**Background**

Failure-analysis labs, pilot lines and university cleanrooms need to strip thin organic films from wafers and small parts, and to make surfaces wettable, just before bonding or coating. They want a benchtop low-pressure plasma cleaner that technicians can load, start and leave. The vacuum pump stands apart and belongs to the installation.

**Goals**

- Three levels for work. Each takes a 200 mm wafer or 2 kg of small parts, with at least 60 mm of clear height.
- At least 250 W of plasma power, without a time limit.
- Work at 0.13 to 1.3 mbar in oxygen or argon. The empty chamber falls below 0.3 mbar within 3 minutes.
- The user can see the glow.
- Once vented, the door opens with less than 30 N and swings at least 120 degrees.

**Constraints**

- Volume: 150 machines a year.
- Size: at most 520 mm wide, 820 mm high, and 800 mm deep from the foremost point to the pump connection.
- Mass: at most 85 kg without the pump.
- Supply: one 120 V, 60 Hz, 15 A circuit, which also feeds the pump (7 A) through the machine.
- Pump: 14 m³/h, with a KF25 flange.
- Site services: two gases at 1 bar in 1/4 inch tube; compressed air at 5.5 bar in 6 mm hose.
- Indoor use from 15 °C. Everything inside the chamber must stand oxygen plasma.
- Plasma power must stop if the door or a side of the cabinet is opened. Loss of power or air must shut off the gases and the pump line.
- Nobody may be able to open the door onto shelves above 65 °C without first acknowledging that they are hot.

The maker is an equipment builder with its own machining, fabrication and assembly. Its regular suppliers cover castings, mouldings, forgings, extrusions, springs, glass, technical ceramics, rubber, plating, painting, electronics and catalogue parts.

---

**What wafers, pump and air pressure ask for**

A 200 mm wafer on each of three levels, with 60 mm of height, leads to a chamber about 300 mm square. I take 305 x 305 x 370 mm inside, which is 34.4 litres. The pump moves 14 m³/h, or 3.9 l/s, so the time constant is 34.4 / 3.9 = 8.8 s. Falling from 1013 to 0.3 mbar takes 8.8 x ln(1013 / 0.3) = 72 s before line losses.

At 1.3 mbar the same pump swallows about 300 sccm, so each gas gets a 500 sccm flow controller.

The largest load is plain air. On a door sealed round a 332 mm square it is 332² x 0.101 = 11 kN.

**Chamber below, power above**

With a 390 mm flange round the chamber and a 210 mm generator beside it, the machine would be at least 600 mm wide, against the 520 allowed. So they are stacked. The chamber sits low on a 2 mm galvanised steel tray. A deck crosses above it, and the matching network, generator and controls stand over the deck. The cabinet is 460 mm wide and 610 mm deep.

**A box that air tries to crush**

The chamber's plates and the door hold about 10.8 litres of metal, which is 29 kg in aluminium. Stainless steel of equal stiffness could be 0.71 times as thick and would still weigh 61 kg. That takes the machine from about 70 to about 100 kg, over the limit. Milling the box from solid would start with a billet of more than 100 kg.

So I weld it from 6061 plate: 12.5 mm walls, a 16 mm back and a 16 mm front flange. Rebates locate the plates. The sealing weld runs continuously inside, and stitches outside stop the corners from opening and leave the joints vented. The flange face is finished after welding.

**A door without a latch**

A latch would add little to 11 kN of air. The door only has to lie on its seal until the pump takes hold, and five pairs of magnets do that. The hinge pins float 1.4 mm in slots, so the door settles flat. The 5.33 mm seal cord lies in a dovetail 4.1 mm deep, a squeeze of 23%.

The door is 16 mm 6061. Taken as a plate supported on the 332 mm square, it bows 0.0443 x 0.101 x 332⁴ / (69,000 x 16³) = 0.2 mm. A 30 mm sight hole shows the glow through 6 mm borosilicate, and a perforated steel screen keeps the RF in.

**Two live shelves and one that slides**

The outer shelves are powered and the middle one is earthed. If the middle shelf were live, its rails and sliding contacts would be live too. Earthed, it runs in plain metal rails, and four springs press on it to carry the return current.

The live shelves stand on alumina spacers 35 mm high, threaded over four stainless posts. The middle shelf draws out 230 mm, where two thumb screws meet stops. About 85 mm is still held in the rails. With 0.4 mm of play in the groove, its front edge drops about 1 mm.

**Eleven amps through the roof**

I choose 300 W at 13.56 MHz. The network is designed for a discharge of 2.5 to 12 ohms, so the current reaches √(300 / 2.5) = 11 A. A 50 ohm cable carries only 2.4 A. The matching network therefore stands directly over the feedthrough, and the generator's cable stays matched.

Two motor-driven capacitors, a fixed one and a coil do the matching. The box is closed and tested on the bench, then lowered onto a 5 mm contact pin. It stands on the chamber alone, 3 mm clear of the deck, so the cabinet does not load the feedthrough.

**Gas in, air out**

Two flow controllers and two normally closed valves feed a drilled tube under the chamber roof. The pump line has a 22 mm bore and a poppet valve. Air at 5.5 bar on the 40 mm piston, less its 10 mm stem, gives about 640 N to lift it. A spring of 155 to 300 N shuts it when air or power fails.

**Heat that leaves mainly as radiation**

In vacuum the live shelves lose heat mainly by radiation. They are anodised, and so are the earthed shelf, rails and base around them, with bare faces where current passes. Two 120 x 4 mm aluminium angles lead the rails' heat to the chamber floor, at 0.11 / (138 x 0.00048) = 1.7 K/W each. A rear fan draws about 120 m³/h through the cabinet. With about 540 W to remove, the air warms by about 13 K.

An infrared switch reads a ceramic cap on the top shelf and stops the RF at 200 °C. The controller uses the same reading to keep the vent shut, so vacuum holds the door until the shelves are under 65 °C. If the user acknowledges the heat, it vents under 90 °C.

**What 150 a year allows**

This volume does not repay moulds or dies for housings. Sheet parts are laser cut and folded, so each keeps to bends that a press brake can reach. The chamber's plates are milled; pipe flanges, stubs and the conductor are turned. Spacers run to 3,000 a year and are pressed, fired and ground, all to one shape. Inside the chamber there is no paint or zinc, and screws in blind holes are vented.

The generator, capacitors, gear motors, flow controllers, solenoid valves, gauge, switches, KF clamps, logic controller and laptop are bought.

**Order of assembly**

1. Weld, finish and leak-test the chamber, then bolt it to the tray.
2. Fit the feedthrough and gas tube. Build the shelf stack on the bench, slide it onto two screw heads at the rear and screw it down.
3. Fit the vacuum and gas parts from behind.
4. Drop the front panel behind the flange, then fit the deck and the matching box.
5. Add the generator, controls, rear panel and door.
6. Lay on the top, slide the sides home, then test.

**Check against the brief**

- **Size:** met. Without the laptop, which stands beside it, it is 464 mm wide and 733 mm high over screw heads, and 726 mm from handle to pump flange, against 520, 820 and 800.
- **Mass:** about 70 kg by estimate, against 85; to be weighed.
- **Three levels:** met. Over the middle 200 mm of each shelf's width the tightest clear height is 67 mm against 60, under the sliding shelf's stops. A wafer has 5 mm each side between the rails.
- **2 kg a level:** met. A live shelf sags about 0.5 mm. The sliding one is worst when drawn out: 20 N at its front edge gives 20 x 236 / 214 = 22 MPa across a row of holes, against a yield of about 190 MPa.
- **250 W without a time limit:** the generator gives 300 W; the power that reaches the discharge is to be tested, and cable and network may lose 50 W at most. Running without a time limit isn't shown: the top shelf's estimated 185 °C is only 15 K under the switch that stops the RF. If it trips before the heat settles, the shelf needs a better path for its heat.
- **Pressure range and 3 minutes:** to be tested. The lifted poppet still covers part of its port and leaves about 155 mm² directly open, against 380 in the pipe. If pumping proves too slow, the poppet needs more lift.
- **Gases, air and pump connection:** met, with two 1/4 inch compression unions, a 6 mm push-in union and a KF25 flange.
- **Visible glow:** met, through the 30 mm sight hole.
- **Door:** the swing is met at 135 degrees against 120. The magnets should need about 18 N at the handle, against 30; to be tested.
- **Mains:** met in steady running, at 1,440 W / 120 V = 12 A with the pump, against 15; the pump's starting current is to be tested. Some site rules hold long-running loads to 80% of the circuit, which is 12 A. A generator that takes 550 W would miss that by 0.5 A, so I specify one that takes 490 W for its 300 W of output, though it may cost more. That lands on 12 A with nothing to spare, so the current with the pump running must be measured before release to such sites. The sum counts the generator's 490 W as 4.1 A, so it must be ordered with power factor correction. The laptop's charger is not in this sum: one of 65 W would add 65 / 120 = 0.5 A, so at such sites it may be plugged into this circuit only between runs.
- **Oxygen plasma:** the materials are chosen for it; seal life is to be tested.
- **Indoor use from 15 °C:** the FKM seals stay elastic well below that; for the bought units it has still to be confirmed from their data sheets.
- **Interlocks, shut-off and hot shelves:** provided by switches on the door and both sides, normally closed valves and the vent hold; to be tested on every machine. If air alone fails, the spring shuts the pump line at once, but the gas valves stay open until the controller sees the pressure rise. That misses the brief: before any machine is released, a pressure switch at the air inlet must cut the current to both gas valves. It is to open at 4 bar. The open spring's 300 N and 32 N from the atmosphere in the bellows start to close the valve at 332 / 1,178 = 0.28 MPa, or 2.8 bar, and 4 bar leaves 139 N for the bellows' own stiffness. How the switch joins the air line, and how its one contact feeds both valves, has still to be worked out; the model lacks this switch.

The main trade-off is heat. After hours at full power the top shelf may settle at 125 to 185 °C, and after an hour's run cooling to 90 °C may take 5 to 18 minutes. Delicate work needs a temperature limit in its recipe, which lowers the power. These figures are estimates still to be tested.

design.py (build123d, millimetres) builds the pieces and their assembly, and ends with product, the parts list, where each made piece names the folder of its shop programs. Its other words: bodies: what moves as one, the first standing still; joins: how the copies of a body hold; joints: a tree, each at 0 in the pose drawn; after: joints that move first; holds_by: the pair that keeps a setting, or hand, or load; flexible: thin and springy; stops: copies that meet at the end of a range; springs: their two ends; order: each copy with the way it comes from, and how far; show: about six seconds of the product at work; comes_out: pulls right out; beside: lies by the product; prop: only held or worked on; carries: the load of its use; yearly: how many are made in a year; spec: the ratings, loads, sizes and flows of such a product; drives: what moves each axis; tools: tool points with their payload; harnesses: wires and cables with their ends, holds and runs, cut to length. Part 1 of 6:

FILE: design.py
"""Benchtop low-pressure plasma cleaner: 34 litre chamber, three shelves, 300 W at 13.56 MHz."""
import math

from build123d import *


X, Y, Z = Vector(1, 0, 0), Vector(0, 1, 0), Vector(0, 0, 1)
BOTH = (-1, 1)
ADD, CUT = Mode.ADD, Mode.SUBTRACT
STANDING = (Align.CENTER, Align.CENTER, Align.MIN)

# Fastenings, by thread size
PITCH = {3: 0.5, 4: 0.7, 5: 0.8, 6: 1, 8: 1.25}
CLEARANCE, CLOSE_HOLE, WIDE_HOLE = {3: 3.4, 4: 4.5, 5: 5.5, 6: 6.6}, {3: 3.2, 4: 4.3}, {4: 5}
COUNTERBORE = {4: 8, 5: 10, 6: 11}
CLINCH_HOLE, STANDOFF_HOLE = {4: 5.4, 6: 8.7}, {3: 4.2}
SPACER_ENDS = {3: (5.5, 5, 6), 4: (7, 6, 8)}  # hexagon spacers: across flats, stud, threaded depth
NUT_H, WASHER_T = {3: 2.4, 4: 3.2, 5: 4.7, 6: 5.2, 8: 6.8}, {4: 0.8, 5: 1, 6: 1.6, 8: 1.6}
DISC_SPRINGS = {6: (12.5, 0.5, 0.6), 8: (16, 0.6, 0.75)}  # DIN 2093 B: outside, thickness, and height at about 300 N
G_8, G_4 = (9.73, 0.907), (13.16, 1.337)  # ISO 228 G 1/8 and G 1/4: diameter and pitch
N_THREAD, UNION_THREAD, AIR_THREAD, BULKHEAD_PLAY = (15.88, 1.058), (11.1, 1.27), (14, 1), 0.4  # 5/8-24, 7/16-20 and M14 x 1

# O-rings: bore and cord
WINDOW_RING, ROOF_RING, CONDUCTOR_RING, MANIFOLD_RING = (36, 3), (29, 3), (8, 2.5), (10, 2)
SEAT_RING, BONNET_RING, STEM_RING, PISTON_RING, STUD_RING = (26, 2.5), (41, 2), (10, 2), (35, 2.5), (6, 1.5)
PORT_RINGS, PORT_STUDS = {G_8: (10, 1.5), G_4: (14, 1.5)}, {G_8: 8, G_4: 11}  # and the length of the fitting's thread
GLANDS = {1.5: (2, 1.15), 2: (2.6, 1.55), 2.5: (3.2, 1.95), 3: (3.9, 2.3)}  # face grooves by cord: wide and deep

# Cabinet: y = 0 is the front panel's face, z = 0 the bench
CAB_W, CAB_D, PAN_TOP = 460, 610, 728
SKIN, SHEET = 1.5, 2  # panels, chassis; their inside bend radius is one thickness
REVEAL, PAINT_GAP = 18, 0.2  # top and sides are three loose covers, which stop short of both panels' faces
COVER_LOW, COVER_LIP, COVER_LAP, COVER_SLIDE = 16, 16, 22, 25  # a side slides so far back, and then comes off sideways
TOP_X, TOP_LIP, TOP_LIP_Y = 227.5, 14, 44  # flanges under the sides' laps stiffen the top
PAN_X, PAN_LIP = CAB_W / 2 - SKIN - PAINT_GAP, 40
FRONT_LOW, REAR_LOW, REAR_IN = 11, 20, CAB_D - SKIN

# Tongues inside the side covers, which slide behind the front panel's flanges and hold them in
TONGUE_W, TONGUE_FOOT, TONGUE_ARM, TONGUE_LEAN, TONGUE_ZS = 20, 35, 30, 10, (115, 350, 650)
TONGUE_Y = PAN_LIP + (SKIN + 2 * PAINT_GAP) / math.tan(math.radians(TONGUE_LEAN))

# Chassis
TRAY_X = 226.5
BASE_Z, BASE_LIP, BASE_ROW = 19, 31, 37  # underside, flange, height of the panel fastenings
DECK_Z, DECK_LIP, DECK_ROW, DECK_TONGUE = 392, 26, 405, 140
DECK_SLIDE = 10  # the deck drops over the feedthrough, then slides onto the front panel's studs
BASE_TOP, DECK_TOP = BASE_Z + SHEET, DECK_Z + SHEET
FOOT_X, FOOT_YS = 188, (80, 540)
FEET = [(s * FOOT_X, y) for y in FOOT_YS for s in BOTH]
PILLARS, PILLAR_FLATS, PILLAR_THREADED = [(s * 205, 585) for s in BOTH], 13, 16
FRONT_STUDS = [(s * 182, BASE_ROW) for s in BOTH] + [(x, DECK_ROW) for x in (-120, 0, 120)]  # the chamber's flange hides them
REAR_XS = (-190, -60, 60, 190)
COVER_SCREW_X, LAP_SCREW_X, COVER_SCREW_Y, COVER_SCREW_ZS, COVER_SLOT = 150, 216, 581, (60, 170), (4.5, 6.5)

# Cooling air: in at the rear, along the chamber, up past the controls, through the generator, out by the fan
INLET_SLOT, INLET_SLOTS = (5, 60), [(14 * k, z) for k in range(-11, 12) for z in (230, 305)]
DECK_SLOT, DECK_SLOTS = (60, 10), [(138, y) for y in range(80, 441, 20)]
FAN_Z, FAN_PITCH, FAN_T, FAN_HOLE = 630, 105, 25, 114

# Front panel furniture
TRIM_Z, BREAKER_X, BREAKER_SCREWS, BREAKER_NECK = 615.5, -114.5, (14, -28), 16
TOGGLE_PIVOT, TOGGLE_THROW = 4, 32
NAMEPLATE_X, NAMEPLATE_PITCH, RIVET_D = 74, 69, 2
NAMEPLATE_W, NAMEPLATE_H, NAMEPLATE_T = 77, 44, 3
STATE_LABEL, POWER_LABEL, LABEL_T = (16, 10, 4), (20, 8, 2), 0.2  # wide, high, corner radius
STATE_LABEL_ZS, POWER_LABEL_X = (649, 570), -139

# Door and flange, about the chamber's axis
AXIS_Z, SEAL_Y = 217, -32
DOOR, PLATE, DOOR_R, DOOR_CHAMFER = 390, 16, 2, 0.8
DOOR_Y, WALL_Y = SEAL_Y - PLATE, SEAL_Y + PLATE
RING_D, RING_H, RING_CIRCLE, RING_SINK, SIGHT_D = 81, 20, 66.7, 8, 30
HANDLE_X, HANDLE_PITCH = 170, 94
HANDLE_LONG, HANDLE_HIGH, HANDLE_SEAT = 109, 38, 12
HINGE_OFF, HINGE_PITCH, HINGE_LONG, HINGE_HOLES = 5, 241, 51, (-17, 0, 17)
HINGE_X, DOOR_SWING = -DOOR / 2 - HINGE_OFF, 135

# Hinges, window, seals and catch
LEAF_T, LEAF_W, LEAF_HOLE, LEAF_NOTCH, LEAF_THREADED = 3.5, 15, 9, 5, 10.5
KNUCKLE_D, KNUCKLE_R, KNUCKLE_GAP = 9, 4, 26
THRUST_T = WASHER_T[4]
PIN_D, PIN_SLOT, HINGE_FLOAT = 4, 4.1, 1.4  # the free door seal stands 1.2 proud
LEAF_FACE, DOOR_KNUCKLE = HINGE_OFF - LEAF_T, (THRUST_T - KNUCKLE_GAP / 2, KNUCKLE_GAP / 2 - 0.2)
BUTTRESS_W, BUTTRESS_HIGH, BUTTRESS_BACK = 4.5, 8, 6.5
CLIP_D, CLIP_GROOVE, CLIP_Z = 3.2, 0.65, HINGE_LONG / 2 + 0.1
WINDOW_D, WINDOW_T, WINDOW_SEAT, WINDOW_GAP = 50, 6, 54, 0.3
CUSHION_T, SCREEN_T = 1, 0.5
MESH_D, MESH_PITCH, MESH_ROWS = 3, 3.8, 11
SEAL_SQUARE, SEAL_R, SEAL_CORD = 332, 25, 5.33
SEAL_DEEP, SEAL_MOUTH, SEAL_FLANK, SEAL_ENTRY = 4.1, 4.6, 60, 11  # dovetail
SEAL_ROOT = SEAL_MOUTH + 2 * SEAL_DEEP / math.tan(math.radians(SEAL_FLANK))
GASKET_SQUARE, GASKET_R, GASKET_CORD = 354, 36, 3
GASKET_DEEP, GASKET_WIDE = 2.4, 3.6
MAGNET, MAGNET_SEAT, MAGNET_DEEP, CATCH_X, CATCH_OFF = (10, 5), 10.1, 5.2, 187, 40
# Pairs of magnets lay the door on its seal until the vacuum holds it: 15 N by the handle, and 27 N beside each hinge to draw its pin along the slot
CATCHES = [(CATCH_X, 0)] + [(-CATCH_X, i * HINGE_PITCH / 2 + j * CATCH_OFF) for i in BOTH for j in BOTH]
REED_X, REED_Z, REED_THREAD, REED_THREADED = 160, 186, (8, 1), 8.5

# Chamber
ROOM, ROOM_R, ROOM_DEEP, WALL = 305, 6.5, 370, 12.5
REBATE, REBATE_PLAY, CORNER_RELIEF = 1.5, 0.2, 20  # rebates locate the plates for welding
TENON_T, TENON_LONG, TENON_PLAY = 11.5, 2, 0.3  # the walls' front ends are milled to this from their inner faces, so plate of 12 to 13 fits the flange
WALL_SEAT, WALL_LEAD = ROOM + 2 * (TENON_T + TENON_PLAY), 0.5  # the flange's recess, and its lead-in
WELD_VEE = 5  # flange and walls are bevelled inside to a 90 degree groove so deep, which holds the sealing weld
WELD_BEVEL = 6  # at 45 degrees, for the outside welds that keep the corners from opening
SHELL, WALL_LONG, BACK_Y = ROOM + 2 * WALL, ROOM_DEEP - PLATE, SEAL_Y + ROOM_DEEP
FLOOR_Z, ROOF_Z, PORT_Y = AXIS_Z - ROOM / 2, AXIS_Z + SHELL / 2, BACK_Y + PLATE
WALL_YS, TENON_YS = (-REBATE, WALL_LONG + REBATE), (-REBATE, TENON_LONG - REBATE)
WALL_THREADED, PLATE_THREADED = 7.5, 9.5  # no screw hole breaks through
ANGLE_W, ANGLE_H, ANGLE_T, ANGLE_LONG = 40, 50, 5, 310
ANGLE_Y, ANGLE_BOLTS, ANGLE_EYE = 185, (-135, 0, 135), 14
CHAMBER_BOLTS = [(s * FOOT_X, ANGLE_Y + y) for s in BOTH for y in ANGLE_BOLTS]
PORT_X, PORT_HIGH, PORT_LOW = 105, 128, -90  # gas right; vent, gauge and switch left
VENT_HIGH = 115  # the vent valve's coil swings clear of the deck when it is unscrewed
STUB_XS = {25: 0, 16: -PORT_X}  # pump and gauge, by KF size
PLENUM_D, PLENUM_DEEP, PORT_SCREEN_D, PORT_SCREEN_CIRCLE = 40, 5, 72, 60  # a screen over this recess is more open than the pump's bore
PORT_THREADED, PORT_FACES, PORT_SINK = 13, {G_8: 21, G_4: 26}, 0.5  # spot faces for the fittings' O-rings
LANCE_THREAD, LANCE_THREADED, LANCE_DEEP = (10, 1), 16, 8
LANCE_BORE, LANCE_LONG, LANCE_PLUG = 5, 320, (6, 10)
STAY_Y, STAY_W, STAY_FOOT, STAY_HOLE, STAY_SCREWS = 58, 36, 19, 11, [(12, s * 11) for s in BOTH]
JET_D, JET_PITCH, JET_FIRST, JETS = 1.5, 25, 20, 7

# Electrode stack
SHELF_W, SHELF_D, SHELF_T, SHELF_R, SHELF_Y = 230, 330, 3, 6, 153
PERF_D, PERF_PITCH = 6, 13
PERF_DEEP, RF_PERF_W, GROUND_PERF_W = 280, 190, 160
PULL_SLOT, PULL_Y, SHELF_LEAD = (70, 14), 13, 4
STACK_BASE_W, STACK_BASE_T, STACK_WINDOW = 280, 8, (190, 260, 15)
SPACER_D, SPACER_H, SPIGOT_D, SPIGOT_H, CAP_H = 20, 35, 14, 6, 10
POST_X, POST_Y, POST_D, EAR_X = 120, 150, 8, 132  # 220 clear between the spacers
POST_HOLE, EAR_HOLE = SPIGOT_D + 0.5, SPIGOT_D + 1  # at 185 C a powered shelf's holes move out 0.5
POST_STUD, POST_TOP, POST_RELIEF, TOMMY_D, TOMMY_Z = 7.5, 13, 2, 3, 15
RAIL_IN, RAIL_H, RAIL_GROOVE, RAIL_SLOT, RAIL_PLAY = 105, 12, 6, 3.4, 0.8
RAIL_FLARE, RAIL_RELIEF = (2.5, 6), (9, 56)  # the groove's mouth; the room round the RF bus: deep and long
STOP_X, STOP_Y = 108, 160.5
SHELF_OUT, THUMB_X, THUMB_Y, THUMB_LONG, THUMB_TURNS = 230, 86, 116, 10, 5  # two thumb screws end the shelf's travel; backed off, they let it out
THUMB_SCREWS = [(s * THUMB_X, THUMB_Y) for s in BOTH]
OUT_STOP_XS, OUT_STOP_W, OUT_STOP_SCREW_XS = (80, 128), 20, (115, 123)
OUT_STOP_Y = THUMB_Y - SHELF_OUT - (4 + OUT_STOP_W) / 2
CONTACT_T, CONTACT_W, CONTACT_R, CONTACT_TAB = 0.5, 8, 2, (24, 22.5)  # the springs that earth the middle shelf, over and under both its edges, behind the work
CONTACT_SLOPE, CONTACT_FLARE, CONTACT_TIP, CONTACT_PRELOAD = 10, 35, 7, 3  # arm down, tip up, tip's length, degrees further when free
CONTACT_X, CONTACT_Y, CONTACT_SCREW_X, CONTACT_PITCH = RAIL_IN - CONTACT_W - 0.5, 110, 114, 14
LOW_SHELF_Z = FLOOR_Z + STACK_BASE_T + SPACER_H
RAIL_Z = LOW_SHELF_Z + SHELF_T + 2 * SPACER_H
MID_SHELF_Z = RAIL_Z + (RAIL_H - RAIL_SLOT) / 2
TOP_SHELF_Z = RAIL_Z + RAIL_H + 2 * SPACER_H
SPACER_ZS = (LOW_SHELF_Z - SPACER_H, RAIL_Z - 2 * SPACER_H, RAIL_Z - SPACER_H, RAIL_Z + RAIL_H, TOP_SHELF_Z - SPACER_H)
STACK_TOP = TOP_SHELF_Z + SHELF_T + CAP_H
POST_LONG = STACK_TOP - SPACER_ZS[0] - 4
POSTS = [(i * POST_X, j * POST_Y) for i in BOTH for j in BOTH]
STACK_SCREWS, KEY_HOLE = [(s * 70, -POST_Y) for s in BOTH], 8  # the key reaches them through the lowest shelf
STACK_LOCATORS, LOCATOR_SLOT, LOCATOR_MOUTH = [(s * 70, POST_Y) for s in BOTH], 7.4, 20  # the base's rear edge slides onto two screw heads
CONTACT_SCREWS = [(s * CONTACT_SCREW_X, y) for s in BOTH for y in (CONTACT_Y - CONTACT_PITCH / 2, CONTACT_Y + CONTACT_PITCH / 2)]
PROBE_X, PROBE_Z, PROBE_LONG = 116, STACK_TOP - CAP_H / 2 - AXIS_Z, 52  # the temperature switch looks at the ceramic cap on the top shelf's right rear ear
WAFER_D, WAFER_T, WAFER_NOTCH, WAFER_Y = 200, 0.725, 1, -40  # SEMI M1, on the middle shelf
BUS_W, BUS_PITCH, FEED_TAB_DROOP = 30, 16, 3  # the droop in degrees
BUS_HOLE, GROUND_HOLE, BUS_WEB, BUS_END = 107, 122, 137, 8  # from the chamber's middle; the strip's end beyond its holes
GROUND_W, GROUND_T, GROUND_R, GROUND_YS = 120, 4, 5, (-45, -15, 15, 45)  # the ground buses return the RF, and lead the rails' heat to the floor
GROUND_SCREWS, FLOOR_SCREWS = [(s * GROUND_HOLE, y) for s in BOTH for y in GROUND_YS], [(s * GROUND_HOLE, 0) for s in BOTH]

# RF feedthrough in the roof
FEED_X, FEED_Y, FEED_D = -110, 62, 8
FEED_FLANGE_D, FEED_H, FEED_ROOM, FEED_CIRCLE, FEED_SINK = 64, 15, 70, 52, 9
BUSH_D, BUSH_PLAY, BUSH_BORE, BUSH_LOW, BUSH_HIGH = 24, 0.6, 8.4, -28, 30
COLLAR_D, COLLAR_H, COLLAR_ROOM = 40, 6, (41, 6.1)  # the flange seats on the roof, and only the O-ring loads the ceramic
FEED_HEAD_D, FEED_HEAD_H, FEED_FLATS, FEED_FLAT_Z = 20, 8, 17, 3
FEED_PIN_D, FEED_PIN_STUD, FEED_SOCKET_THREAD, FEED_SOCKET_LONG = 5, 5.5, (10, 1), 9  # the matching box plugs onto a pin in the conductor's head
RETURN_RING = (35, 2.5)  # the spiral gasket that takes the RF back from the flange to the box
FEED_TIP, FEED_THREADED = BUSH_LOW - BUSH_HIGH - 23, 26
FEED_TAB_Z = ROOF_Z + BUSH_LOW - WASHER_T[FEED_D] - 2 * DISC_SPRINGS[FEED_D][2] - NUT_H[FEED_D]
BUS_YS = [FEED_Y + s * BUS_PITCH / 2 for s in BOTH]

# Vacuum valve, about the crossing of its ports
KF = {16: (30, 17.2, 20, 16), 25: (40, 26.2, 28, 24)}  # ISO 2861: outside, recess, neck, bore
KF_WEB, STUB_LONG, STUB_SPIGOT = 3.9, 25, 3
VALVE_W, VALVE_BORE, VALVE_BOLTS = 50, 38, 39
VALVE_SEAT, VALVE_TOP, VALVE_LIFT = -13, 35, 10
POPPET_T, STEM_D, POPPET_THREADED = 8, 10, 8
SEAT_RECESS, SEAT_DEEP = 31, 2
RETAINER_ROOT, RETAINER_CONE, RETAINER_T = 23.2, 1.7, 1.9  # at 45 degrees: the groove's mouth is 2.2 for a cord of 2.5
BELLOWS_D, BELLOWS_BORE, WELD_LIP, WELD_NECK = 26, 14, 0.8, 1.7
BONNET_T, BONNET_BORE, BREATHER_D, REGISTER_D, REGISTER_H = 4, 10.5, 2, 20, 1.5
CYLINDER_D, CYLINDER_H, LEAD_IN = 40, 46, 0.9
AIR_PORT_Z, AIR_ROOM, AIR_DRILL = 53, 24, 2.5
STEM_GLAND, STEM_GLAND_H, STUD_GLAND, STUD_GLAND_H = 13.4, 2.6, 8.4, 2
PISTON_GLAND, PISTON_GLAND_H = 35.7, 3.2  # both sliding rings are squeezed 13%, and run in PFPE grease
PISTON_Z, PISTON_H, PISTON_BORE, PISTON_STUD = 58.5, 10, 6.1, 30
STUD_FLATS, STUD_FLATS_LONG = 4.5, 7  # a spanner here takes the piston nut's 2 N m, so that the bellows takes none
VALVE_CAP_H, SPRING_POCKET, SPRING_ROOM = 20, 15, 30
SPRING_D, SPRING_WIRE, SPRING_COILS, SPRING_FREE = 28, 3, 3.5, 42  # 155 N shut and 300 N open, against 640 N of air
CYLINDER_Z, VALVE_REACH = VALVE_TOP + BONNET_T, VALVE_W / 2 + STUB_LONG
VALVE_CAP_Z, SPRING_Z = CYLINDER_Z + CYLINDER_H, PISTON_Z + PISTON_H
BELLOWS_Z, BELLOWS_TOP = VALVE_SEAT + POPPET_T, VALVE_TOP - REGISTER_H - WELD_NECK - WELD_LIP
VALVE_Y = PORT_Y + STUB_LONG + KF_WEB + VALVE_REACH

# Foreline
LINE_D, LINE_WALL, LINE_R = 25, 1.5, 45
LINE_Z, LINE_TOP = 66, AXIS_Z - VALVE_REACH - KF_WEB
PUMP_PORT_Y, PUMP_PORT_HOLE = 640, KF[25][0] + 4  # the pump stands apart, and its hose is clamped here
WELD_FLANGE, WELD_SOCKET = 20, 6
SADDLE_Y, SADDLE_PITCH = 565, 40
SADDLE_W, SADDLE_T, SADDLE_CAP = 56, 20, 19

# Gas and air
GAS_Z, GAS_PITCH = 76, 50
AIR_X, HOSE_OFF = -105, LINE_D / 2 + 3.5  # the hose is tied along the foreline
GAS_XS = [PORT_X + s * GAS_PITCH / 2 for s in BOTH]
TUBE_D, TUBE_WALL, TUBE_R = 6.35, 0.9, 19
TUBE_SOCKET, FITTING_STOP, UNION_STOP = 15, 8, 12
MANIFOLD_W, MANIFOLD_T, MANIFOLD_LOW, MANIFOLD_HIGH = 90, 30, -35, 22
MANIFOLD_BOLTS, MANIFOLD_SINK, MANIFOLD_THREADED = 28, 8, 10
GALLERY_Y, GALLERY_D, GALLERY_LONG = 12, 6, 71.5
GAS_WAY_D, GAS_PORT_D = 4, 2.4
GAS_VALVE_PORTS, GAS_VALVE_SCREWS, GAS_VALVE_FOOT = 12, ((-7.5, -13), (7.5, 13)), 10
VENT_LONG = 52
MFC_Y, MFC_LONG, MFC_AXIS, MFC_HOLES = 490, 124, 12.7, ((-9, -34.5), (9, 34.5))
MFC_Z = GAS_Z - MFC_AXIS
BRACKET_W, BRACKET_D, BRACKET_FOOT = 90, 92, 19
BRACKET_SCREWS = [(i * 56, j * 30) for i in BOTH for j in BOTH]

# Matching box, across from its middle and up from its base plate
MATCH_X, MATCH_W, MATCH_YS, MATCH_T = -80, 236, (12, 433), 6
MATCH_Z = ROOF_Z + FEED_H + MATCH_T
HOOD_W, HOOD_H, HOOD_YS, HOOD_SCREW_X = 204, 127, (28, 427), 111
HOOD_SCREWS = [(s * HOOD_SCREW_X, y) for s in BOTH for y in (60, 227.5, 395)]
# It is closed and tested on the bench, and stands on the chamber alone, on four legs, 3 clear of the deck.
# Studs in three of them lead it down onto the feed pin, and their nuts lie outside the hood
LEG_YS, LEG_PITCH, LEG_ROOM, STUD_PROUD = (19, 308), 80, 14, 23
MATCH_STUDS = [(FEED_X - MATCH_X + s * LEG_PITCH / 2, LEG_YS[0]) for s in BOTH] + [(HOOD_SCREW_X, LEG_YS[1])]
MATCH_LEGS = MATCH_STUDS + [(-66, LEG_YS[1])]
PARTITION_Y, FRONT_WALL_Y = 332, HOOD_YS[0] + SHEET  # rear faces
MATCH_WALL_W, MATCH_WALL_H = HOOD_W - 4 * SKIN, HOOD_H - SKIN
WALL_FOOT, WALL_SCREW, WALL_SCREW_XS, WALL_NUT_XS = 18, 11, (-88, 0, 88), (-75, -25, 25, 75)
BOARD_T, BOARD_LIFT, BOARD_EDGE = 1.6, 10, 5
MATCH_BOARD, MATCH_BOARD_Y = (184, 66), 371
MATCH_PORT, MATCH_PORT_THREAD, MATCH_PORT_NECK, MATCH_PORT_LONG = (-75, 55), (16, 1.5), 8, 20  # M12 socket for its supply and signals
NULL_POT, NULL_POT_Z, NULL_POT_HOLE = (-90, -12), BOARD_LIFT + BOARD_T + 8.8, 10  # the screw of the detector's trimmer: it is set from the left, through bridge and hood

# Matching network for 2.5 to 12 ohms: a load capacitor across the input, then coil and tune capacitor in series
VARICAP_X, VARICAP_Y, VARICAP_AXIS, VARICAP_HALF = 48, 230, 50, 60
VANE_R, LOAD_VANES, TUNE_VANES = 32, (24, 4), (16, 6)  # rotor vanes and their pitch: air gaps of 1 for 0.17 kV peak, and of 2 for 2.15 kV and 0.6 kV of self-bias
VARICAP_FEET = [(i * 33, j * 66) for i in BOTH for j in BOTH]
LUG_X, LUG_Y = 22, 72
STRAP_Z, STRAP_W, STRAP_T = 25, 12, 1
MOTOR_HOLES, MOTOR_PILOT = 17, 7.2
COUPLING_Y, COUPLING_LONG, COUPLING_D, HUB_LONG, HUB_TENON = 296, 30, 20, 10, (4, 2.5)  # Oldham: it takes 1.5 of offset, and its disc keeps RF from the motor
HUB_BORES, SHAFT_FLATS = (6, 4), (2.5, 1.5)  # capacitor's end, motor's end
ROTOR_SWING, STOP_HEAD, STOP_ARM, STOP_POST = 90, 5.5, 15, (8, 14)  # the head of a cap screw in the motor's hub meets a post at each end of the swing
STOP_POSTS = [(i * VARICAP_X + j * STOP_ARM, VARICAP_AXIS - (STOP_HEAD + STOP_POST[0]) / 2) for i in BOTH for j in BOTH]
COIL_X, COIL_Y, COIL_Z = 5, 92, 78
COIL_R, COIL_TURNS, COIL_PITCH, COIL_WIRE = 32.5, 6.5, 10, 6
COIL_VENT, COIL_VENTS = (4, 60), [(COIL_Y + 12 * k, COIL_Z - 10) for k in range(-3, 4)]
POST_H, POST_FLATS, POST_BORE, POST_SOCKET = 20, 16, 6.2, 12
TERMINAL_STUD, TERMINAL_RELIEF = 7, 1.5
COIL_LEG = COIL_Z - (STRAP_Z + STRAP_T + POST_H - POST_SOCKET) - 1
COIL_ENDS = [(COIL_X, COIL_Y + COIL_R), (COIL_X + COIL_TURNS * COIL_PITCH, COIL_Y - COIL_R)]
TUNE_ROTOR, TUNE_STATOR, LOAD_ROTOR, LOAD_STATOR = [(i * VARICAP_X + j * LUG_X, VARICAP_Y - LUG_Y) for i in BOTH for j in BOTH]
RF_IN_X, RF_OUT = VARICAP_X + LUG_X, (FEED_X - MATCH_X, FEED_Y)
JACK_HOLE, RF_IN_HOLE, RF_OUT_HOLE = 16.2, 22, 32
OUTPUT_STRAP_T, OUTPUT_EYE = 2, 20
OUTPUT_POST = tuple(a + (b - a) / 4 for a, b in zip(RF_OUT, TUNE_ROTOR))  # a standoff here takes the push of the feed pin
INPUT_STRAP_W, INPUT_STRAP_END = 6, HOOD_YS[1] - 9
LOAD_INPUT, FIXED_CAP, EARTH_FOOT = (RF_IN_X, VARICAP_Y + LUG_Y), (RF_IN_X, 132), (LOAD_ROTOR[0], 135)

# Generator and its bridge
BRIDGE_W, BRIDGE_H, BRIDGE_D, BRIDGE_FOOT = 250, 153, 390, 17
BRIDGE_WINDOW, BRIDGE_WINDOW_PITCH, BRIDGE_WINDOW_Z = (140, 90, 15), 180, 62
BRIDGE_SCREWS = [(i * 135, j * 170) for i in BOTH for j in BOTH]
GENERATOR_W, GENERATOR_D, GENERATOR_H, GENERATOR_Y = 210, 340, 133, 280
GENERATOR_JACK, GENERATOR_INLET, GENERATOR_PORT = (-75, 40), (72, 100), (72, 45)
GENERATOR_SCREWS = [(i * 85, j * 179) for i in BOTH for j in BOTH]
JACK_LONG, PLUG_LONG, PLUG_DEEP = 20, 38, 8

# Control plate
CONTROL_X, CONTROL_Y, CONTROL_TOP, CONTROL_LIP = 78, 60, 712, 24
CONTROL_FACE, CONTROL_HOLE = CONTROL_X + SHEET, 92
CONTROL_FOOT_YS, CONTROL_REAR_ZS = (80, 300, 560), (450, 680)
DIN_Y, DIN_LONG, DIN_HIGH, DIN_PITCH = 400, 280, 7.5, 240
MAINS_Z, LOGIC_Z = 612, 456
DUCT_Y, DUCT_ZS, DUCT_PITCH = 310, (532, 692), 400
DUCT_LONG, DUCT_W, DUCT_H, DUCT_SLOTS = 460, 30, 40, 20
EARTH_TERMINAL_YS, MAINS_TERMINAL_YS, DC_TERMINAL_YS = (522, 528), (516, 510), (342, 336)
FUSE_YS, CONTACTOR_YS, SUPPLY_Y, CONTROLLER_Y = (498, 480, 462), (420, 360), 300, 400
END_STOPS = [(535, MAINS_Z), (275, MAINS_Z), (459, LOGIC_Z), (329, LOGIC_Z)]
IO_BOARD, IO_BOARD_Y = (140, 100), 165

# Sockets, cover switches, earthing and cable ways
SOCKET_X, INLET_Z, OUTLET_Z, DATA_Z = 175, 660, 600, 130
INLET_PITCH, OUTLET_PITCH, DATA_HOLES = 42, 40, ((-9.5, 12), (9.5, -12))
IEC_CUTOUT, DATA_CUTOUT = (32.6, 24.8, 1), 24
SWITCH_T, SWITCH_PITCH, SWITCH_PIVOT, SWITCH_LEVER, SWITCH_ROLLER = 17.5, 25.4, (17, -20), 26.6, 9.5
SWITCH_REACH, SWITCH_SLOT = 29, (7.5, 4.5)  # from its screws to the cover: it closes at 30.2 and bottoms at 27.8, and is set in slots
COVER_SWITCHES = [(s * (CAB_W / 2 - SKIN - SWITCH_REACH), y) for s, y in ((1, 60), (-1, 540))]  # one for each side; the top comes off only after both
SWITCH_SCREWS = [(x, y + s * SWITCH_PITCH / 2) for x, y in COVER_SWITCHES for s in BOTH]
EARTH_STUDS = [(175, 590), (175, 570), (175, 550), (145, 510)]  # on the deck: the supply's earth alone, rail terminals, panels, chamber
EARTH_LUGS, RING_LUG_T = (1, 1, 2, 1), 0.8
FRONT_BOND, REAR_BOND, CHAMBER_BOND = (55, TRIM_Z), (135, 530), (145, 60)  # the nameplate hides the front one
BOND_SEAT = SKIN + WASHER_T[4] + NUT_H[4]
GROMMET_HOLE, DECK_GROMMETS = 32, [(195, 300), (195, 510)]
LEAD_HOLE, LEAD_GROMMET = 10, (190, 115)
CONTROL_GROMMETS = [(90, 640), (575, MAINS_Z), (285, 495)]  # breaker, generator's cord, signals
TIE_OFF, SIGNAL_TIES = 9, [(345, 495), (490, 495)]  # behind the control plate
FAN_PLUG = (66, 562, 495)  # the fan's lead parts here, so that the rear panel comes away
PROCESS_TIES, MATCH_TIE = [(165, 470), (55, 470), (-55, 470)], (-50, 535)  # under the deck, and on it
RISER_X, RISER_Y, RISER_ZS = 90, 560, (660, 560)  # where the mains wires pass from duct to duct

# Hole patterns that two pieces share
REAR_SCREWS = [(x, z) for z in (BASE_ROW, DECK_ROW) for x in REAR_XS] + [(CONTROL_HOLE, z) for z in CONTROL_REAR_ZS]
FAN_SCREWS = [(MATCH_X + i * FAN_PITCH / 2, FAN_Z + j * FAN_PITCH / 2) for i in BOTH for j in BOTH]
SOCKET_SCREWS = [(SOCKET_X + s * p / 2, z) for p, z in ((INLET_PITCH, INLET_Z), (OUTLET_PITCH, OUTLET_Z)) for s in BOTH] + [(SOCKET_X + x, DATA_Z + z) for x, z in DATA_HOLES]
RAIL_SCREWS = [(DIN_Y + s * DIN_PITCH / 2, z) for z in (MAINS_Z, LOGIC_Z) for s in BOTH] + [(DUCT_Y + s * DUCT_PITCH / 2, z) for z in DUCT_ZS for s in BOTH]
IO_POSTS = [(IO_BOARD_Y + i * (IO_BOARD[0] / 2 - BOARD_EDGE), LOGIC_Z + j * (IO_BOARD[1] / 2 - BOARD_EDGE)) for i in BOTH for j in BOTH]
MATCH_POSTS = [(i * (MATCH_BOARD[0] / 2 - BOARD_EDGE), MATCH_BOARD_Y + j * (MATCH_BOARD[1] / 2 - BOARD_EDGE)) for i in (-1, 0, 1) for j in BOTH]
DECK_NUTS = [(MATCH_X + x, GENERATOR_Y + y) for x, y in BRIDGE_SCREWS] + [(CONTROL_HOLE, y) for y in CONTROL_FOOT_YS]
BASE_NUTS = [(PORT_X + x, MFC_Y + y) for x, y in BRACKET_SCREWS] + [(s * SADDLE_PITCH / 2, SADDLE_Y) for s in BOTH]

# Laptop, from the middle of its front edge
LAPTOP_AT, LAPTOP_TURN = (469, -8, 0), 4.3
LAPTOP_W, LAPTOP_D, LAPTOP_H, KEY_PITCH = 386, 250, 31, 19
LID_PIVOT, LID_LONG, LID_T, LID_LEAN = (0, 244, 30), 241, 8, 11
SCREEN_W, SCREEN_H, SCREEN_LOW = 350, 198, 19
SCREEN_YS, SCREEN_ROOM, LAPTOP_PORT = (2.5, 3.5), 1.2, (-165, LAPTOP_D, 18)


# ---------------------------------------------------------------- features

def at(point, way=Z, across=None):
    """A place whose z lies along way, and whose x along across."""
    return Location(Plane(origin=point, x_dir=across or (Y if abs(way.X) > 0.9 else X), z_dir=way))


def square(pitch):
    return [(i * pitch / 2, j * pitch / 2) for i in BOTH for j in BOTH]


def circle_of(d, start, count=4):
    return [(d / 2 * math.cos(a), d / 2 * math.sin(a)) for a in (math.radians(start + k * 360 / count) for k in range(count))]


def staggered(pitch, wide, deep):
    """The holes of a perforated field, even about both axes."""
    rows, most = pitch * math.sin(math.radians(60)), math.floor(max(wide, deep) / pitch)
    grid = [((i + j % 2 / 2) * pitch, j * rows) for i in range(-most, most) for j in range(-most, most)]
    return [(x, y) for x, y in grid if abs(x) <= wide / 2 and abs(y) <= deep / 2]


def level(points, z, x=0, y=0):
    """Points (x, y) at one height."""
    return [(x + u, y + v, z) for u, v in points]


def upright(points, y, x=0, z=0):
    """Points (x, z) at one depth."""
    return [(x + u, y, z + v) for u, v in points]


def sideways(points, x):
    """Points (y, z) at one x."""
    return [(x, u, v) for u, v in points]


def block(xs, ys, zs, mode=ADD):
    with Locations(tuple(sum(v) / 2 for v in (xs, ys, zs))):
        Box(*(abs(v[1] - v[0]) for v in (xs, ys, zs)), mode=mode)


def span(size, middle=0):
    return middle - size / 2, middle + size / 2


def rods(d, places, way, length, mode=ADD):
    with Locations(*(at(p, way) for p in places)):
        Cylinder(d / 2, length, align=STANDING, mode=mode)


def holes(d, places, way, depth):
    rods(d, places, way, depth, CUT)


def drilled(d, places, way, depth):
    """Blind holes that end in the drill's point."""
    holes(d, places, way, depth)
    with Locations(*(at(Vector(p) + way * depth, way) for p in places)):
        Cone(d / 2, 0, 0.3 * d, align=STANDING, mode=CUT)


def core_size(d, pitch=None):
    return round(d - (pitch or PITCH[d]), 1)


def tapped(d, places, way, depth, pitch=None):
    """Blind threads, drilled three pitches deeper."""
    drilled(core_size(d, pitch), places, way, depth + 3 * (pitch or PITCH[d]))
    holes(d, places, way, depth)


def turned(profile, place=Location(), mode=ADD):
    """A profile (r, z) revolved about the z of place."""
    frame = Plane(place)
    with BuildSketch(Plane(frame.origin, frame.x_dir, -frame.y_dir)) as section:
        Polygon(*profile, align=None)
    revolve(section.sketch, Axis(frame.origin, frame.z_dir), mode=mode)


def groove(inner, outer, point, way, depth):
    turned([(inner / 2, 0), (outer / 2, 0), (outer / 2, depth), (inner / 2, depth)], at(point, way), CUT)


def gland(o_ring, point, way, gap=0):
    """The face groove of an O-ring whose mate stands gap off the face."""
    bore, cord = o_ring
    wide, deep = GLANDS[cord]
    groove(bore, bore + 2 * wide, point, way, deep - gap)


def pads(w, h, r, places, way, length, mode=ADD):
    """Round-cornered prisms, w along x (along y where way is x)."""
    with BuildSketch(*(Plane(at(p, way)) for p in places)) as outline:
        if 2 * r >= min(w, h):
            SlotOverall(max(w, h), min(w, h), rotation=90 * (h > w))
        else:
            RectangleRounded(w, h, r)
    extrude(outline.sketch, length, dir=way, mode=mode)


def slots(size, places, way, depth):
    pads(*size, min(size) / 2, places, way, depth, CUT)


def hexagon(flats, point, way, length, mode=ADD):
    with BuildSketch(Plane(at(point, way))) as outline:
        RegularPolygon(flats / 2, 6, major_radius=False)
    extrude(outline.sketch, length, dir=way, mode=mode)


def lip(a, b, out, up, height, t):
    """A square flange; a to b is where the flat's outer face ends, and height is measured from that face."""
    with BuildSketch(Plane(origin=a, x_dir=out, z_dir=out.cross(up))) as section:
        with Locations((0, 2 * t)):
            Circle(2 * t)
            Circle(t, mode=CUT)
        Rectangle(2 * t, 2 * t, align=Align.MIN, mode=Mode.INTERSECT)
        with Locations((t, 2 * t)):
            Rectangle(t, height - 2 * t, align=Align.MIN)
    run = Vector(b) - Vector(a)
    extrude(section.sketch, run.length, dir=run.normalized())


def folded(middle, t, ys, inside=None):
    """Sheet folded along y; middle is the line (x, z) through the middle of its thickness, and inside the bend radius if that isn't t."""
    with BuildSketch(Plane.XZ.offset(-ys[0])) as section:
        with BuildLine():
            FilletPolyline(*middle, radius=(inside or t) + t / 2)
        trace(line_width=t)
    extrude(section.sketch, ys[1] - ys[0], dir=Y)


def loop(side, radius, section, mode=ADD):
    """A section (x outward, y along the chamber) led round a square with round corners."""
    with BuildSketch(Plane.XZ) as track:
        RectangleRounded(side, side, radius)
    sweep(Pos(side / 2, 0, 0) * section, track.sketch.face().outer_wire(), mode=mode)


def bent_tube(points, d, wall, radius):
    with BuildPart() as tube:
        with BuildLine() as path:
            FilletPolyline(*points, radius=radius)
        with BuildSketch(Plane(origin=points[0], z_dir=Vector(points[1]) - Vector(points[0]))):
            Circle(d / 2)
            Circle(d / 2 - wall, mode=CUT)
        sweep(path=path.line)
    return tube.part


def sleeve(outer, inner, length):
    with BuildPart() as ring:
        with BuildSketch():
            Circle(outer / 2)
            Circle(inner / 2, mode=CUT)
        extrude(amount=length)
    return ring.part


# ---------------------------------------------------------------- cabinet

def tray(height, tongue):
    """A floor with four upturned flanges; the front one reaches tongue to each side."""
    x, front, rear = TRAY_X - 2 * SHEET, SKIN + 2 * SHEET, REAR_IN - 2 * SHEET
    block((-x, x), (front, rear), (0, SHEET))
    for s in BOTH:
        lip((s * x, front + 1, 0), (s * x, rear - 1, 0), X * s, Z, height, SHEET)
    lip((-tongue, front, 0), (tongue, front, 0), -Y, Z, height, SHEET)
    lip((1 - x, rear, 0), (x - 1, rear, 0), Y, Z, height, SHEET)


def make_base():
    with BuildPart() as base:
        tray(BASE_LIP, TRAY_X - 2 * SHEET - 1)
        holes(CLINCH_HOLE[6], level(FEET + CHAMBER_BOLTS, 0), Z, SHEET)
        holes(CLINCH_HOLE[4], level(BASE_NUTS, 0), Z, SHEET)
        holes(CLEARANCE[6], level(PILLARS, 0), Z, SHEET)
        holes(CLEARANCE[4], [(x, SKIN, z - BASE_Z) for x, z in FRONT_STUDS if z == BASE_ROW], Y, SHEET)
        holes(CLINCH_HOLE[4], [(x, REAR_IN, BASE_ROW - BASE_Z) for x in REAR_XS], -Y, SHEET)
    return base.part


def make_deck():
    with BuildPart() as deck:
        tray(DECK_LIP, DECK_TONGUE)
        slots((FEED_ROOM, FEED_ROOM + DECK_SLIDE), [(FEED_X, FEED_Y - DECK_SLIDE / 2, 0)], Z, SHEET)
        holes(LEG_ROOM, level(MATCH_LEGS, 0, MATCH_X), Z, SHEET)
        slots(DECK_SLOT, level(DECK_SLOTS, 0), Z, SHEET)
        holes(GROMMET_HOLE, level(DECK_GROMMETS, 0), Z, SHEET)
        holes(LEAD_HOLE, level([LEAD_GROMMET], 0), Z, SHEET)
        holes(CLEARANCE[6], level(PILLARS, 0), Z, SHEET)
        slots(SWITCH_SLOT, level(SWITCH_SCREWS, 0), Z, SHEET)
        holes(CLINCH_HOLE[4], level(DECK_NUTS, 0), Z, SHEET)
        holes(5, level(EARTH_STUDS, 0), Z, SHEET)
        holes(CLEARANCE[4], [(x, SKIN, z - DECK_Z) for x, z in FRONT_STUDS if z == DECK_ROW], Y, SHEET)
        holes(CLINCH_HOLE[4], [(x, REAR_IN, DECK_ROW - DECK_Z) for x in REAR_XS], -Y, SHEET)
    return deck.part


def make_deck_pillar():  # hexagon bar, M6 in both ends
    height = DECK_Z - BASE_TOP
    with BuildPart() as pillar:
        hexagon(PILLAR_FLATS, (0, 0, 0), Z, height)
        for z, way in ((0, Z), (height, -Z)):
            tapped(6, [(0, 0, z)], way, PILLAR_THREADED)
    return pillar.part


def pan(low, inward):
    """An upright panel with its face at y = 0, and flanges at the top and both sides."""
    x, top = PAN_X - 2 * SKIN, PAN_TOP - 2 * SKIN
    block((-x, x), (0, inward.Y * SKIN), (low, top))
    for s in BOTH:
        lip((s * x, 0, low), (s * x, 0, top - 0.5), X * s, inward, PAN_LIP, SKIN)
    lip((0.5 - x, 0, top), (x - 0.5, 0, top), Z, inward, PAN_LIP, SKIN)


def make_front_panel():
    with BuildPart() as panel:
        pan(FRONT_LOW, Y)
        block(span(CAB_W), (REVEAL - 0.5, PAN_LIP), (0, REAR_LOW), CUT)  # the cover's lips pass here
        pads(SHELL + 2, 2 * (ROOF_Z + 1), 1, [(0, 0, 0)], Y, SKIN, CUT)  # drops over the chamber
        holes(4, upright(FRONT_STUDS + [FRONT_BOND], 0), Y, SKIN)
        holes(REED_THREAD[0] + 2, [(REED_X, 0, AXIS_Z + REED_Z)], Y, SKIN)
        holes(BREAKER_NECK + BULKHEAD_PLAY, [(BREAKER_X, 0, TRIM_Z)], Y, SKIN)
        holes(CLEARANCE[4], [(BREAKER_X, 0, TRIM_Z + z) for z in BREAKER_SCREWS], Y, SKIN)
        holes(RIVET_D + 0.1, [(x, 0, TRIM_Z) for x in span(NAMEPLATE_PITCH, NAMEPLATE_X)], Y, SKIN)
    return panel.part


def make_rear_panel():
    with BuildPart() as panel:
        pan(REAR_LOW, -Y)
        holes(CLEARANCE[4], upright(REAR_SCREWS + FAN_SCREWS, 0), -Y, SKIN)
        holes(CLEARANCE[3], upright(SOCKET_SCREWS, 0), -Y, SKIN)
        holes(4, upright([REAR_BOND], 0), -Y, SKIN)
        holes(FAN_HOLE, [(MATCH_X, 0, FAN_Z)], -Y, SKIN)
        holes(PUMP_PORT_HOLE, [(0, 0, LINE_Z)], -Y, SKIN)
        holes(UNION_THREAD[0] + BULKHEAD_PLAY, [(x, 0, GAS_Z) for x in GAS_XS], -Y, SKIN)
        holes(AIR_THREAD[0] + BULKHEAD_PLAY, [(AIR_X, 0, GAS_Z)], -Y, SKIN)
        holes(DATA_CUTOUT, [(SOCKET_X, 0, DATA_Z)], -Y, SKIN)
        pads(*IEC_CUTOUT, [(SOCKET_X, 0, z) for z in (INLET_Z, OUTLET_Z)], -Y, SKIN, CUT)  # IEC 60320 C20 and C13
        slots(INLET_SLOT, upright(INLET_SLOTS, 0), -Y, SKIN)
        y = COVER_SCREW_Y - CAB_D
        holes(CLINCH_HOLE[4], [(-PAN_X, y, z) for z in COVER_SCREW_ZS], X, 2 * PAN_X)
        holes(CLINCH_HOLE[4], [(s * x, y, PAN_TOP) for x in (COVER_SCREW_X, LAP_SCREW_X) for s in BOTH], -Z, SKIN)
    return panel.part


def make_right_cover():  # one fold from side to side would strike the brake's ram, so the sides lap the top
    x, low, top = (CAB_W - SKIN) / 2, COVER_LOW + SKIN / 2, PAN_TOP + 1.5 * SKIN
    with BuildPart() as cover:
        folded([(CAB_W / 2 - COVER_LAP, top), (x, top), (x, low), (CAB_W / 2 - COVER_LIP, low)], SKIN, (REVEAL, CAB_D - REVEAL))
        slots(COVER_SLOT, [(CAB_W / 2, COVER_SCREW_Y, z) for z in COVER_SCREW_ZS], -X, SKIN)
        holes(WIDE_HOLE[4], [(LAP_SCREW_X, COVER_SCREW_Y, PAN_TOP + SKIN)], Z, SKIN)
    return cover.part


def make_left_cover():
    with BuildPart() as cover:
        mirror(make_right_cover(), Plane.YZ)
    return cover.part


def make_top_cover():
    x = TOP_X - 2 * SKIN
    with BuildPart() as cover:
        block((-x, x), (REVEAL, CAB_D - REVEAL), (0, SKIN))
        for s in BOTH:
            lip((s * x, TOP_LIP_Y, SKIN), (s * x, CAB_D - TOP_LIP_Y, SKIN), X * s, -Z, TOP_LIP, SKIN)
        holes(WIDE_HOLE[4], [(s * LAP_SCREW_X, COVER_SCREW_Y, 0) for s in BOTH], Z, SKIN)
        holes(CLEARANCE[4], [(s * COVER_SCREW_X, COVER_SCREW_Y, 0) for s in BOTH], Z, SKIN)
    return cover.part


def make_cover_tongue():  # z = 0 lies on the cover, and x points to the front
    lean, middle = math.radians(TONGUE_LEAN), SKIN / 2
    with BuildPart() as tongue:
        folded([(-TONGUE_FOOT, middle), (0, middle), (TONGUE_ARM * math.cos(lean), middle + TONGUE_ARM * math.sin(lean))], SKIN, span(TONGUE_W))
    return tongue.part


def make_nameplate():
    with BuildPart() as plate:
        with BuildSketch():
            RectangleRounded(NAMEPLATE_W, NAMEPLATE_H, 1)
            with GridLocations(NAMEPLATE_PITCH, 0, 2, 1):
                Circle(RIVET_D / 2 + 0.1, mode=CUT)
        extrude(amount=NAMEPLATE_T)
    return plate.part


def make_label(w, h, r):
    with BuildPart() as label:
        with BuildSketch():
            RectangleRounded(w, h, r)
        extrude(amount=LABEL_T)
    return label.part


# ---------------------------------------------------------------- chamber

def wall_plate(inner, out):
    """Floor or roof, from z = 0 down; the sides stand in rebates of the face at z = inner, and out is 1 or -1 toward the outer face."""
    block(span(SHELL), WALL_YS, (-WALL, 0))
    for s in BOTH:
        block((s * ROOM / 2, s * SHELL / 2), WALL_YS, span(2 * REBATE, inner), CUT)
    block(span(SHELL), TENON_YS, (inner + out * TENON_T, inner + out * WALL), CUT)
    with BuildSketch(Plane(at((0, -REBATE - 1, inner), Z * out))) as bevel:  # it stops at the sides, and leaves no channel behind them
        SlotOverall(ROOM + 2 * WELD_VEE, 2 * (WELD_VEE + 1))
    extrude(bevel.sketch, WELD_VEE + 0.5, taper=45, mode=CUT)


def make_chamber_floor():  # z = 0 is the inner face
    with BuildPart() as plate:
        wall_plate(0, -1)
        tapped(4, level(STACK_SCREWS + FLOOR_SCREWS + STACK_LOCATORS, 0, y=SHELF_Y - WALL_Y), -Z, WALL_THREADED)
    return plate.part


def make_chamber_side():  # its outer face looks toward +x
    with BuildPart() as plate:
        block(span(WALL), WALL_YS, span(ROOM + 2 * REBATE))
        chamfer(plate.faces().sort_by(Axis.X)[-1].edges().filter_by(Axis.Y), WELD_BEVEL)
        chamfer(plate.faces().sort_by(Axis.X)[0].edges().sort_by(Axis.Y)[0], WELD_VEE)
        block((TENON_T - WALL / 2, WALL / 2), TENON_YS, span(SHELL), CUT)
    return plate.part

def make_chamber_roof():  # z = 0 is the outer face
    seat = (FEED_X, FEED_Y - WALL_Y, 0)
    with BuildPart() as plate:
        wall_plate(-WALL, 1)
        holes(BUSH_D, [seat], -Z, WALL)
        gland(ROOF_RING, seat, -Z)
        tapped(4, level(circle_of(FEED_CIRCLE, 45), 0, *seat[:2]) + level(MATCH_LEGS, 0, MATCH_X, -WALL_Y), -Z, WALL_THREADED)
        tapped(4, [(PORT_X + v, STAY_Y - u - WALL_Y, -WALL) for u, v in STAY_SCREWS], Z, WALL_THREADED)
    return plate.part


PORT_SCREEN_SCREWS = circle_of(PORT_SCREEN_CIRCLE, 30, 3)


def make_chamber_back():  # y = 0 is the outer face
    with BuildPart() as plate:
        block(span(SHELL), (REBATE - PLATE, 0), span(SHELL))
        chamfer(plate.faces().sort_by(Axis.Y)[0].edges(), WELD_BEVEL)
        block(span(ROOM - REBATE_PLAY), (-PLATE, 0), span(ROOM - REBATE_PLAY))
        for size, x in STUB_XS.items():
            holes(KF[size][2], [(x, 0, 0)], -Y, STUB_SPIGOT)
            holes(KF[size][3], [(x, 0, 0)], -Y, PLATE)
            holes(PLENUM_D, [(x, -PLATE, 0)], Y, PLENUM_DEEP)
            tapped(4, upright(PORT_SCREEN_SCREWS, -PLATE, x), Y, PLATE_THREADED)
        for thread, x, z in ((G_4, -PORT_X, VENT_HIGH), (G_8, -PORT_X, PORT_LOW), (G_8, PROBE_X, PROBE_Z)):  # vent valve G 1/4, vacuum and temperature switch G 1/8
            holes(PORT_FACES[thread], [(x, 0, z)], -Y, PORT_SINK)
            holes(thread[0], [(x, 0, z)], -Y, PORT_THREADED)
            holes(core_size(*thread), [(x, 0, z)], -Y, PLATE)
        holes(GAS_WAY_D, [(PORT_X, 0, PORT_HIGH)], -Y, PLATE)
        tapped(LANCE_THREAD[0], [(PORT_X, -PLATE, PORT_HIGH)], Y, LANCE_DEEP + 1.5, LANCE_THREAD[1])
        tapped(5, upright([(PORT_X, z) for z in span(MANIFOLD_BOLTS, PORT_HIGH)] + [CHAMBER_BOND], 0), -Y, PLATE_THREADED)
    return plate.part


def make_port_screen():  # keeps the glow out of valve and gauge, and small samples out of the pump
    with BuildPart() as screen:
        with BuildSketch():
            Circle(PORT_SCREEN_D / 2)
            with Locations(*(p for p in staggered(MESH_PITCH, PLENUM_D, PLENUM_D) if math.hypot(*p) < (PLENUM_D - MESH_D) / 2)):
                Circle(MESH_D / 2, mode=CUT)
            with Locations(*PORT_SCREEN_SCREWS):
                Circle(CLEARANCE[4] / 2, mode=CUT)
        extrude(amount=SCREEN_T)
    return screen.part


def hinge_holes(y):
    return [(-DOOR / 2, y, z + k) for z in span(HINGE_PITCH) for k in HINGE_HOLES]


def make_chamber_flange():  # y = 0 is the seal face
    with BuildSketch() as dovetail:
        Polygon((-SEAL_MOUTH / 2, 0), (SEAL_MOUTH / 2, 0), (SEAL_ROOT / 2, SEAL_DEEP), (-SEAL_ROOT / 2, SEAL_DEEP), align=None)
    with BuildPart() as flange:
        with BuildSketch(Plane.XZ):
            RectangleRounded(DOOR, DOOR, DOOR_R)
            RectangleRounded(ROOM, ROOM, ROOM_R, mode=CUT)
        extrude(amount=-PLATE)
        block(span(WALL_SEAT), (PLATE - REBATE, PLATE), span(WALL_SEAT), CUT)  # takes the walls
        for k, size in ((-1, WALL_LEAD), (-2, WELD_VEE)):  # the recess's mouth, and the opening in its floor
            chamfer(flange.faces().filter_by(Axis.Y).sort_by(Axis.Y)[k].inner_wires()[0].edges(), size)
        holes(CORNER_RELIEF, upright(square(ROOM + WALL), PLATE), -Y, REBATE)
        loop(SEAL_SQUARE, SEAL_R, dovetail.sketch, CUT)
        holes(SEAL_ENTRY, [(0, 0, -SEAL_SQUARE / 2)], Y, SEAL_DEEP)  # the dovetail cutter's way in
        with BuildSketch(Plane.XZ):  # RF gasket
            RectangleRounded(GASKET_SQUARE + GASKET_WIDE, GASKET_SQUARE + GASKET_WIDE, GASKET_R + GASKET_WIDE / 2)
            RectangleRounded(GASKET_SQUARE - GASKET_WIDE, GASKET_SQUARE - GASKET_WIDE, GASKET_R - GASKET_WIDE / 2, mode=CUT)
        extrude(amount=-GASKET_DEEP, mode=CUT)
        tapped(4, hinge_holes(LEAF_HOLE), X, LEAF_THREADED)
        holes(MAGNET_SEAT, upright(CATCHES, 0), Y, MAGNET_DEEP)  # door catch
        tapped(REED_THREAD[0], [(REED_X, PLATE, REED_Z)], -Y, REED_THREADED, REED_THREAD[1])  # door switch
    return flange.part


def make_chamber_foot():
    with BuildPart() as angle:
        with BuildSketch(Plane.XZ):
            Rectangle(ANGLE_W, ANGLE_T, align=Align.MIN)
            Rectangle(ANGLE_T, ANGLE_H, align=Align.MIN)
        extrude(amount=ANGLE_LONG / 2, both=True)
        holes(CLEARANCE[6], [(FOOT_X - SHELL / 2, y, 0) for y in ANGLE_BOLTS], Z, ANGLE_T)
        holes(ANGLE_EYE, [(FOOT_X - SHELL / 2, s * (ANGLE_Y - FOOT_YS[0]), 0) for s in BOTH], Z, ANGLE_T)  # clears the rubber foot's nut
    return angle.part


def kf_flange(size, length, bore):
    """ISO 2861 (KF) flange with its face at z = 0; its neck, along +z, slips into a socket of the nominal size."""
    outside, recess, neck = KF[size][0] / 2, KF[size][1] / 2, KF[size][2] / 2 - 0.05
    back = 3 + (outside - neck) * math.tan(math.radians(15))
    turned([(recess, 0), (outside, 0), (outside, 3), (neck, back), (neck, length - 0.4), (neck - 0.4, length), (bore / 2, length), (bore / 2, 2.5), (recess, 2.5)])


def make_pump_stub():  # KF25
    with BuildPart() as stub:
        kf_flange(25, STUB_LONG + STUB_SPIGOT, KF[25][3])
    return stub.part


def make_gauge_stub():  # KF16
    with BuildPart() as stub:
        kf_flange(16, STUB_LONG + STUB_SPIGOT, KF[16][3])
    return stub.part


def make_cord_ring(side, radius, cord):
    with BuildSketch() as section:
        Circle(cord / 2)
    with BuildPart() as ring:
        loop(side, radius, section.sketch)
    return ring.part
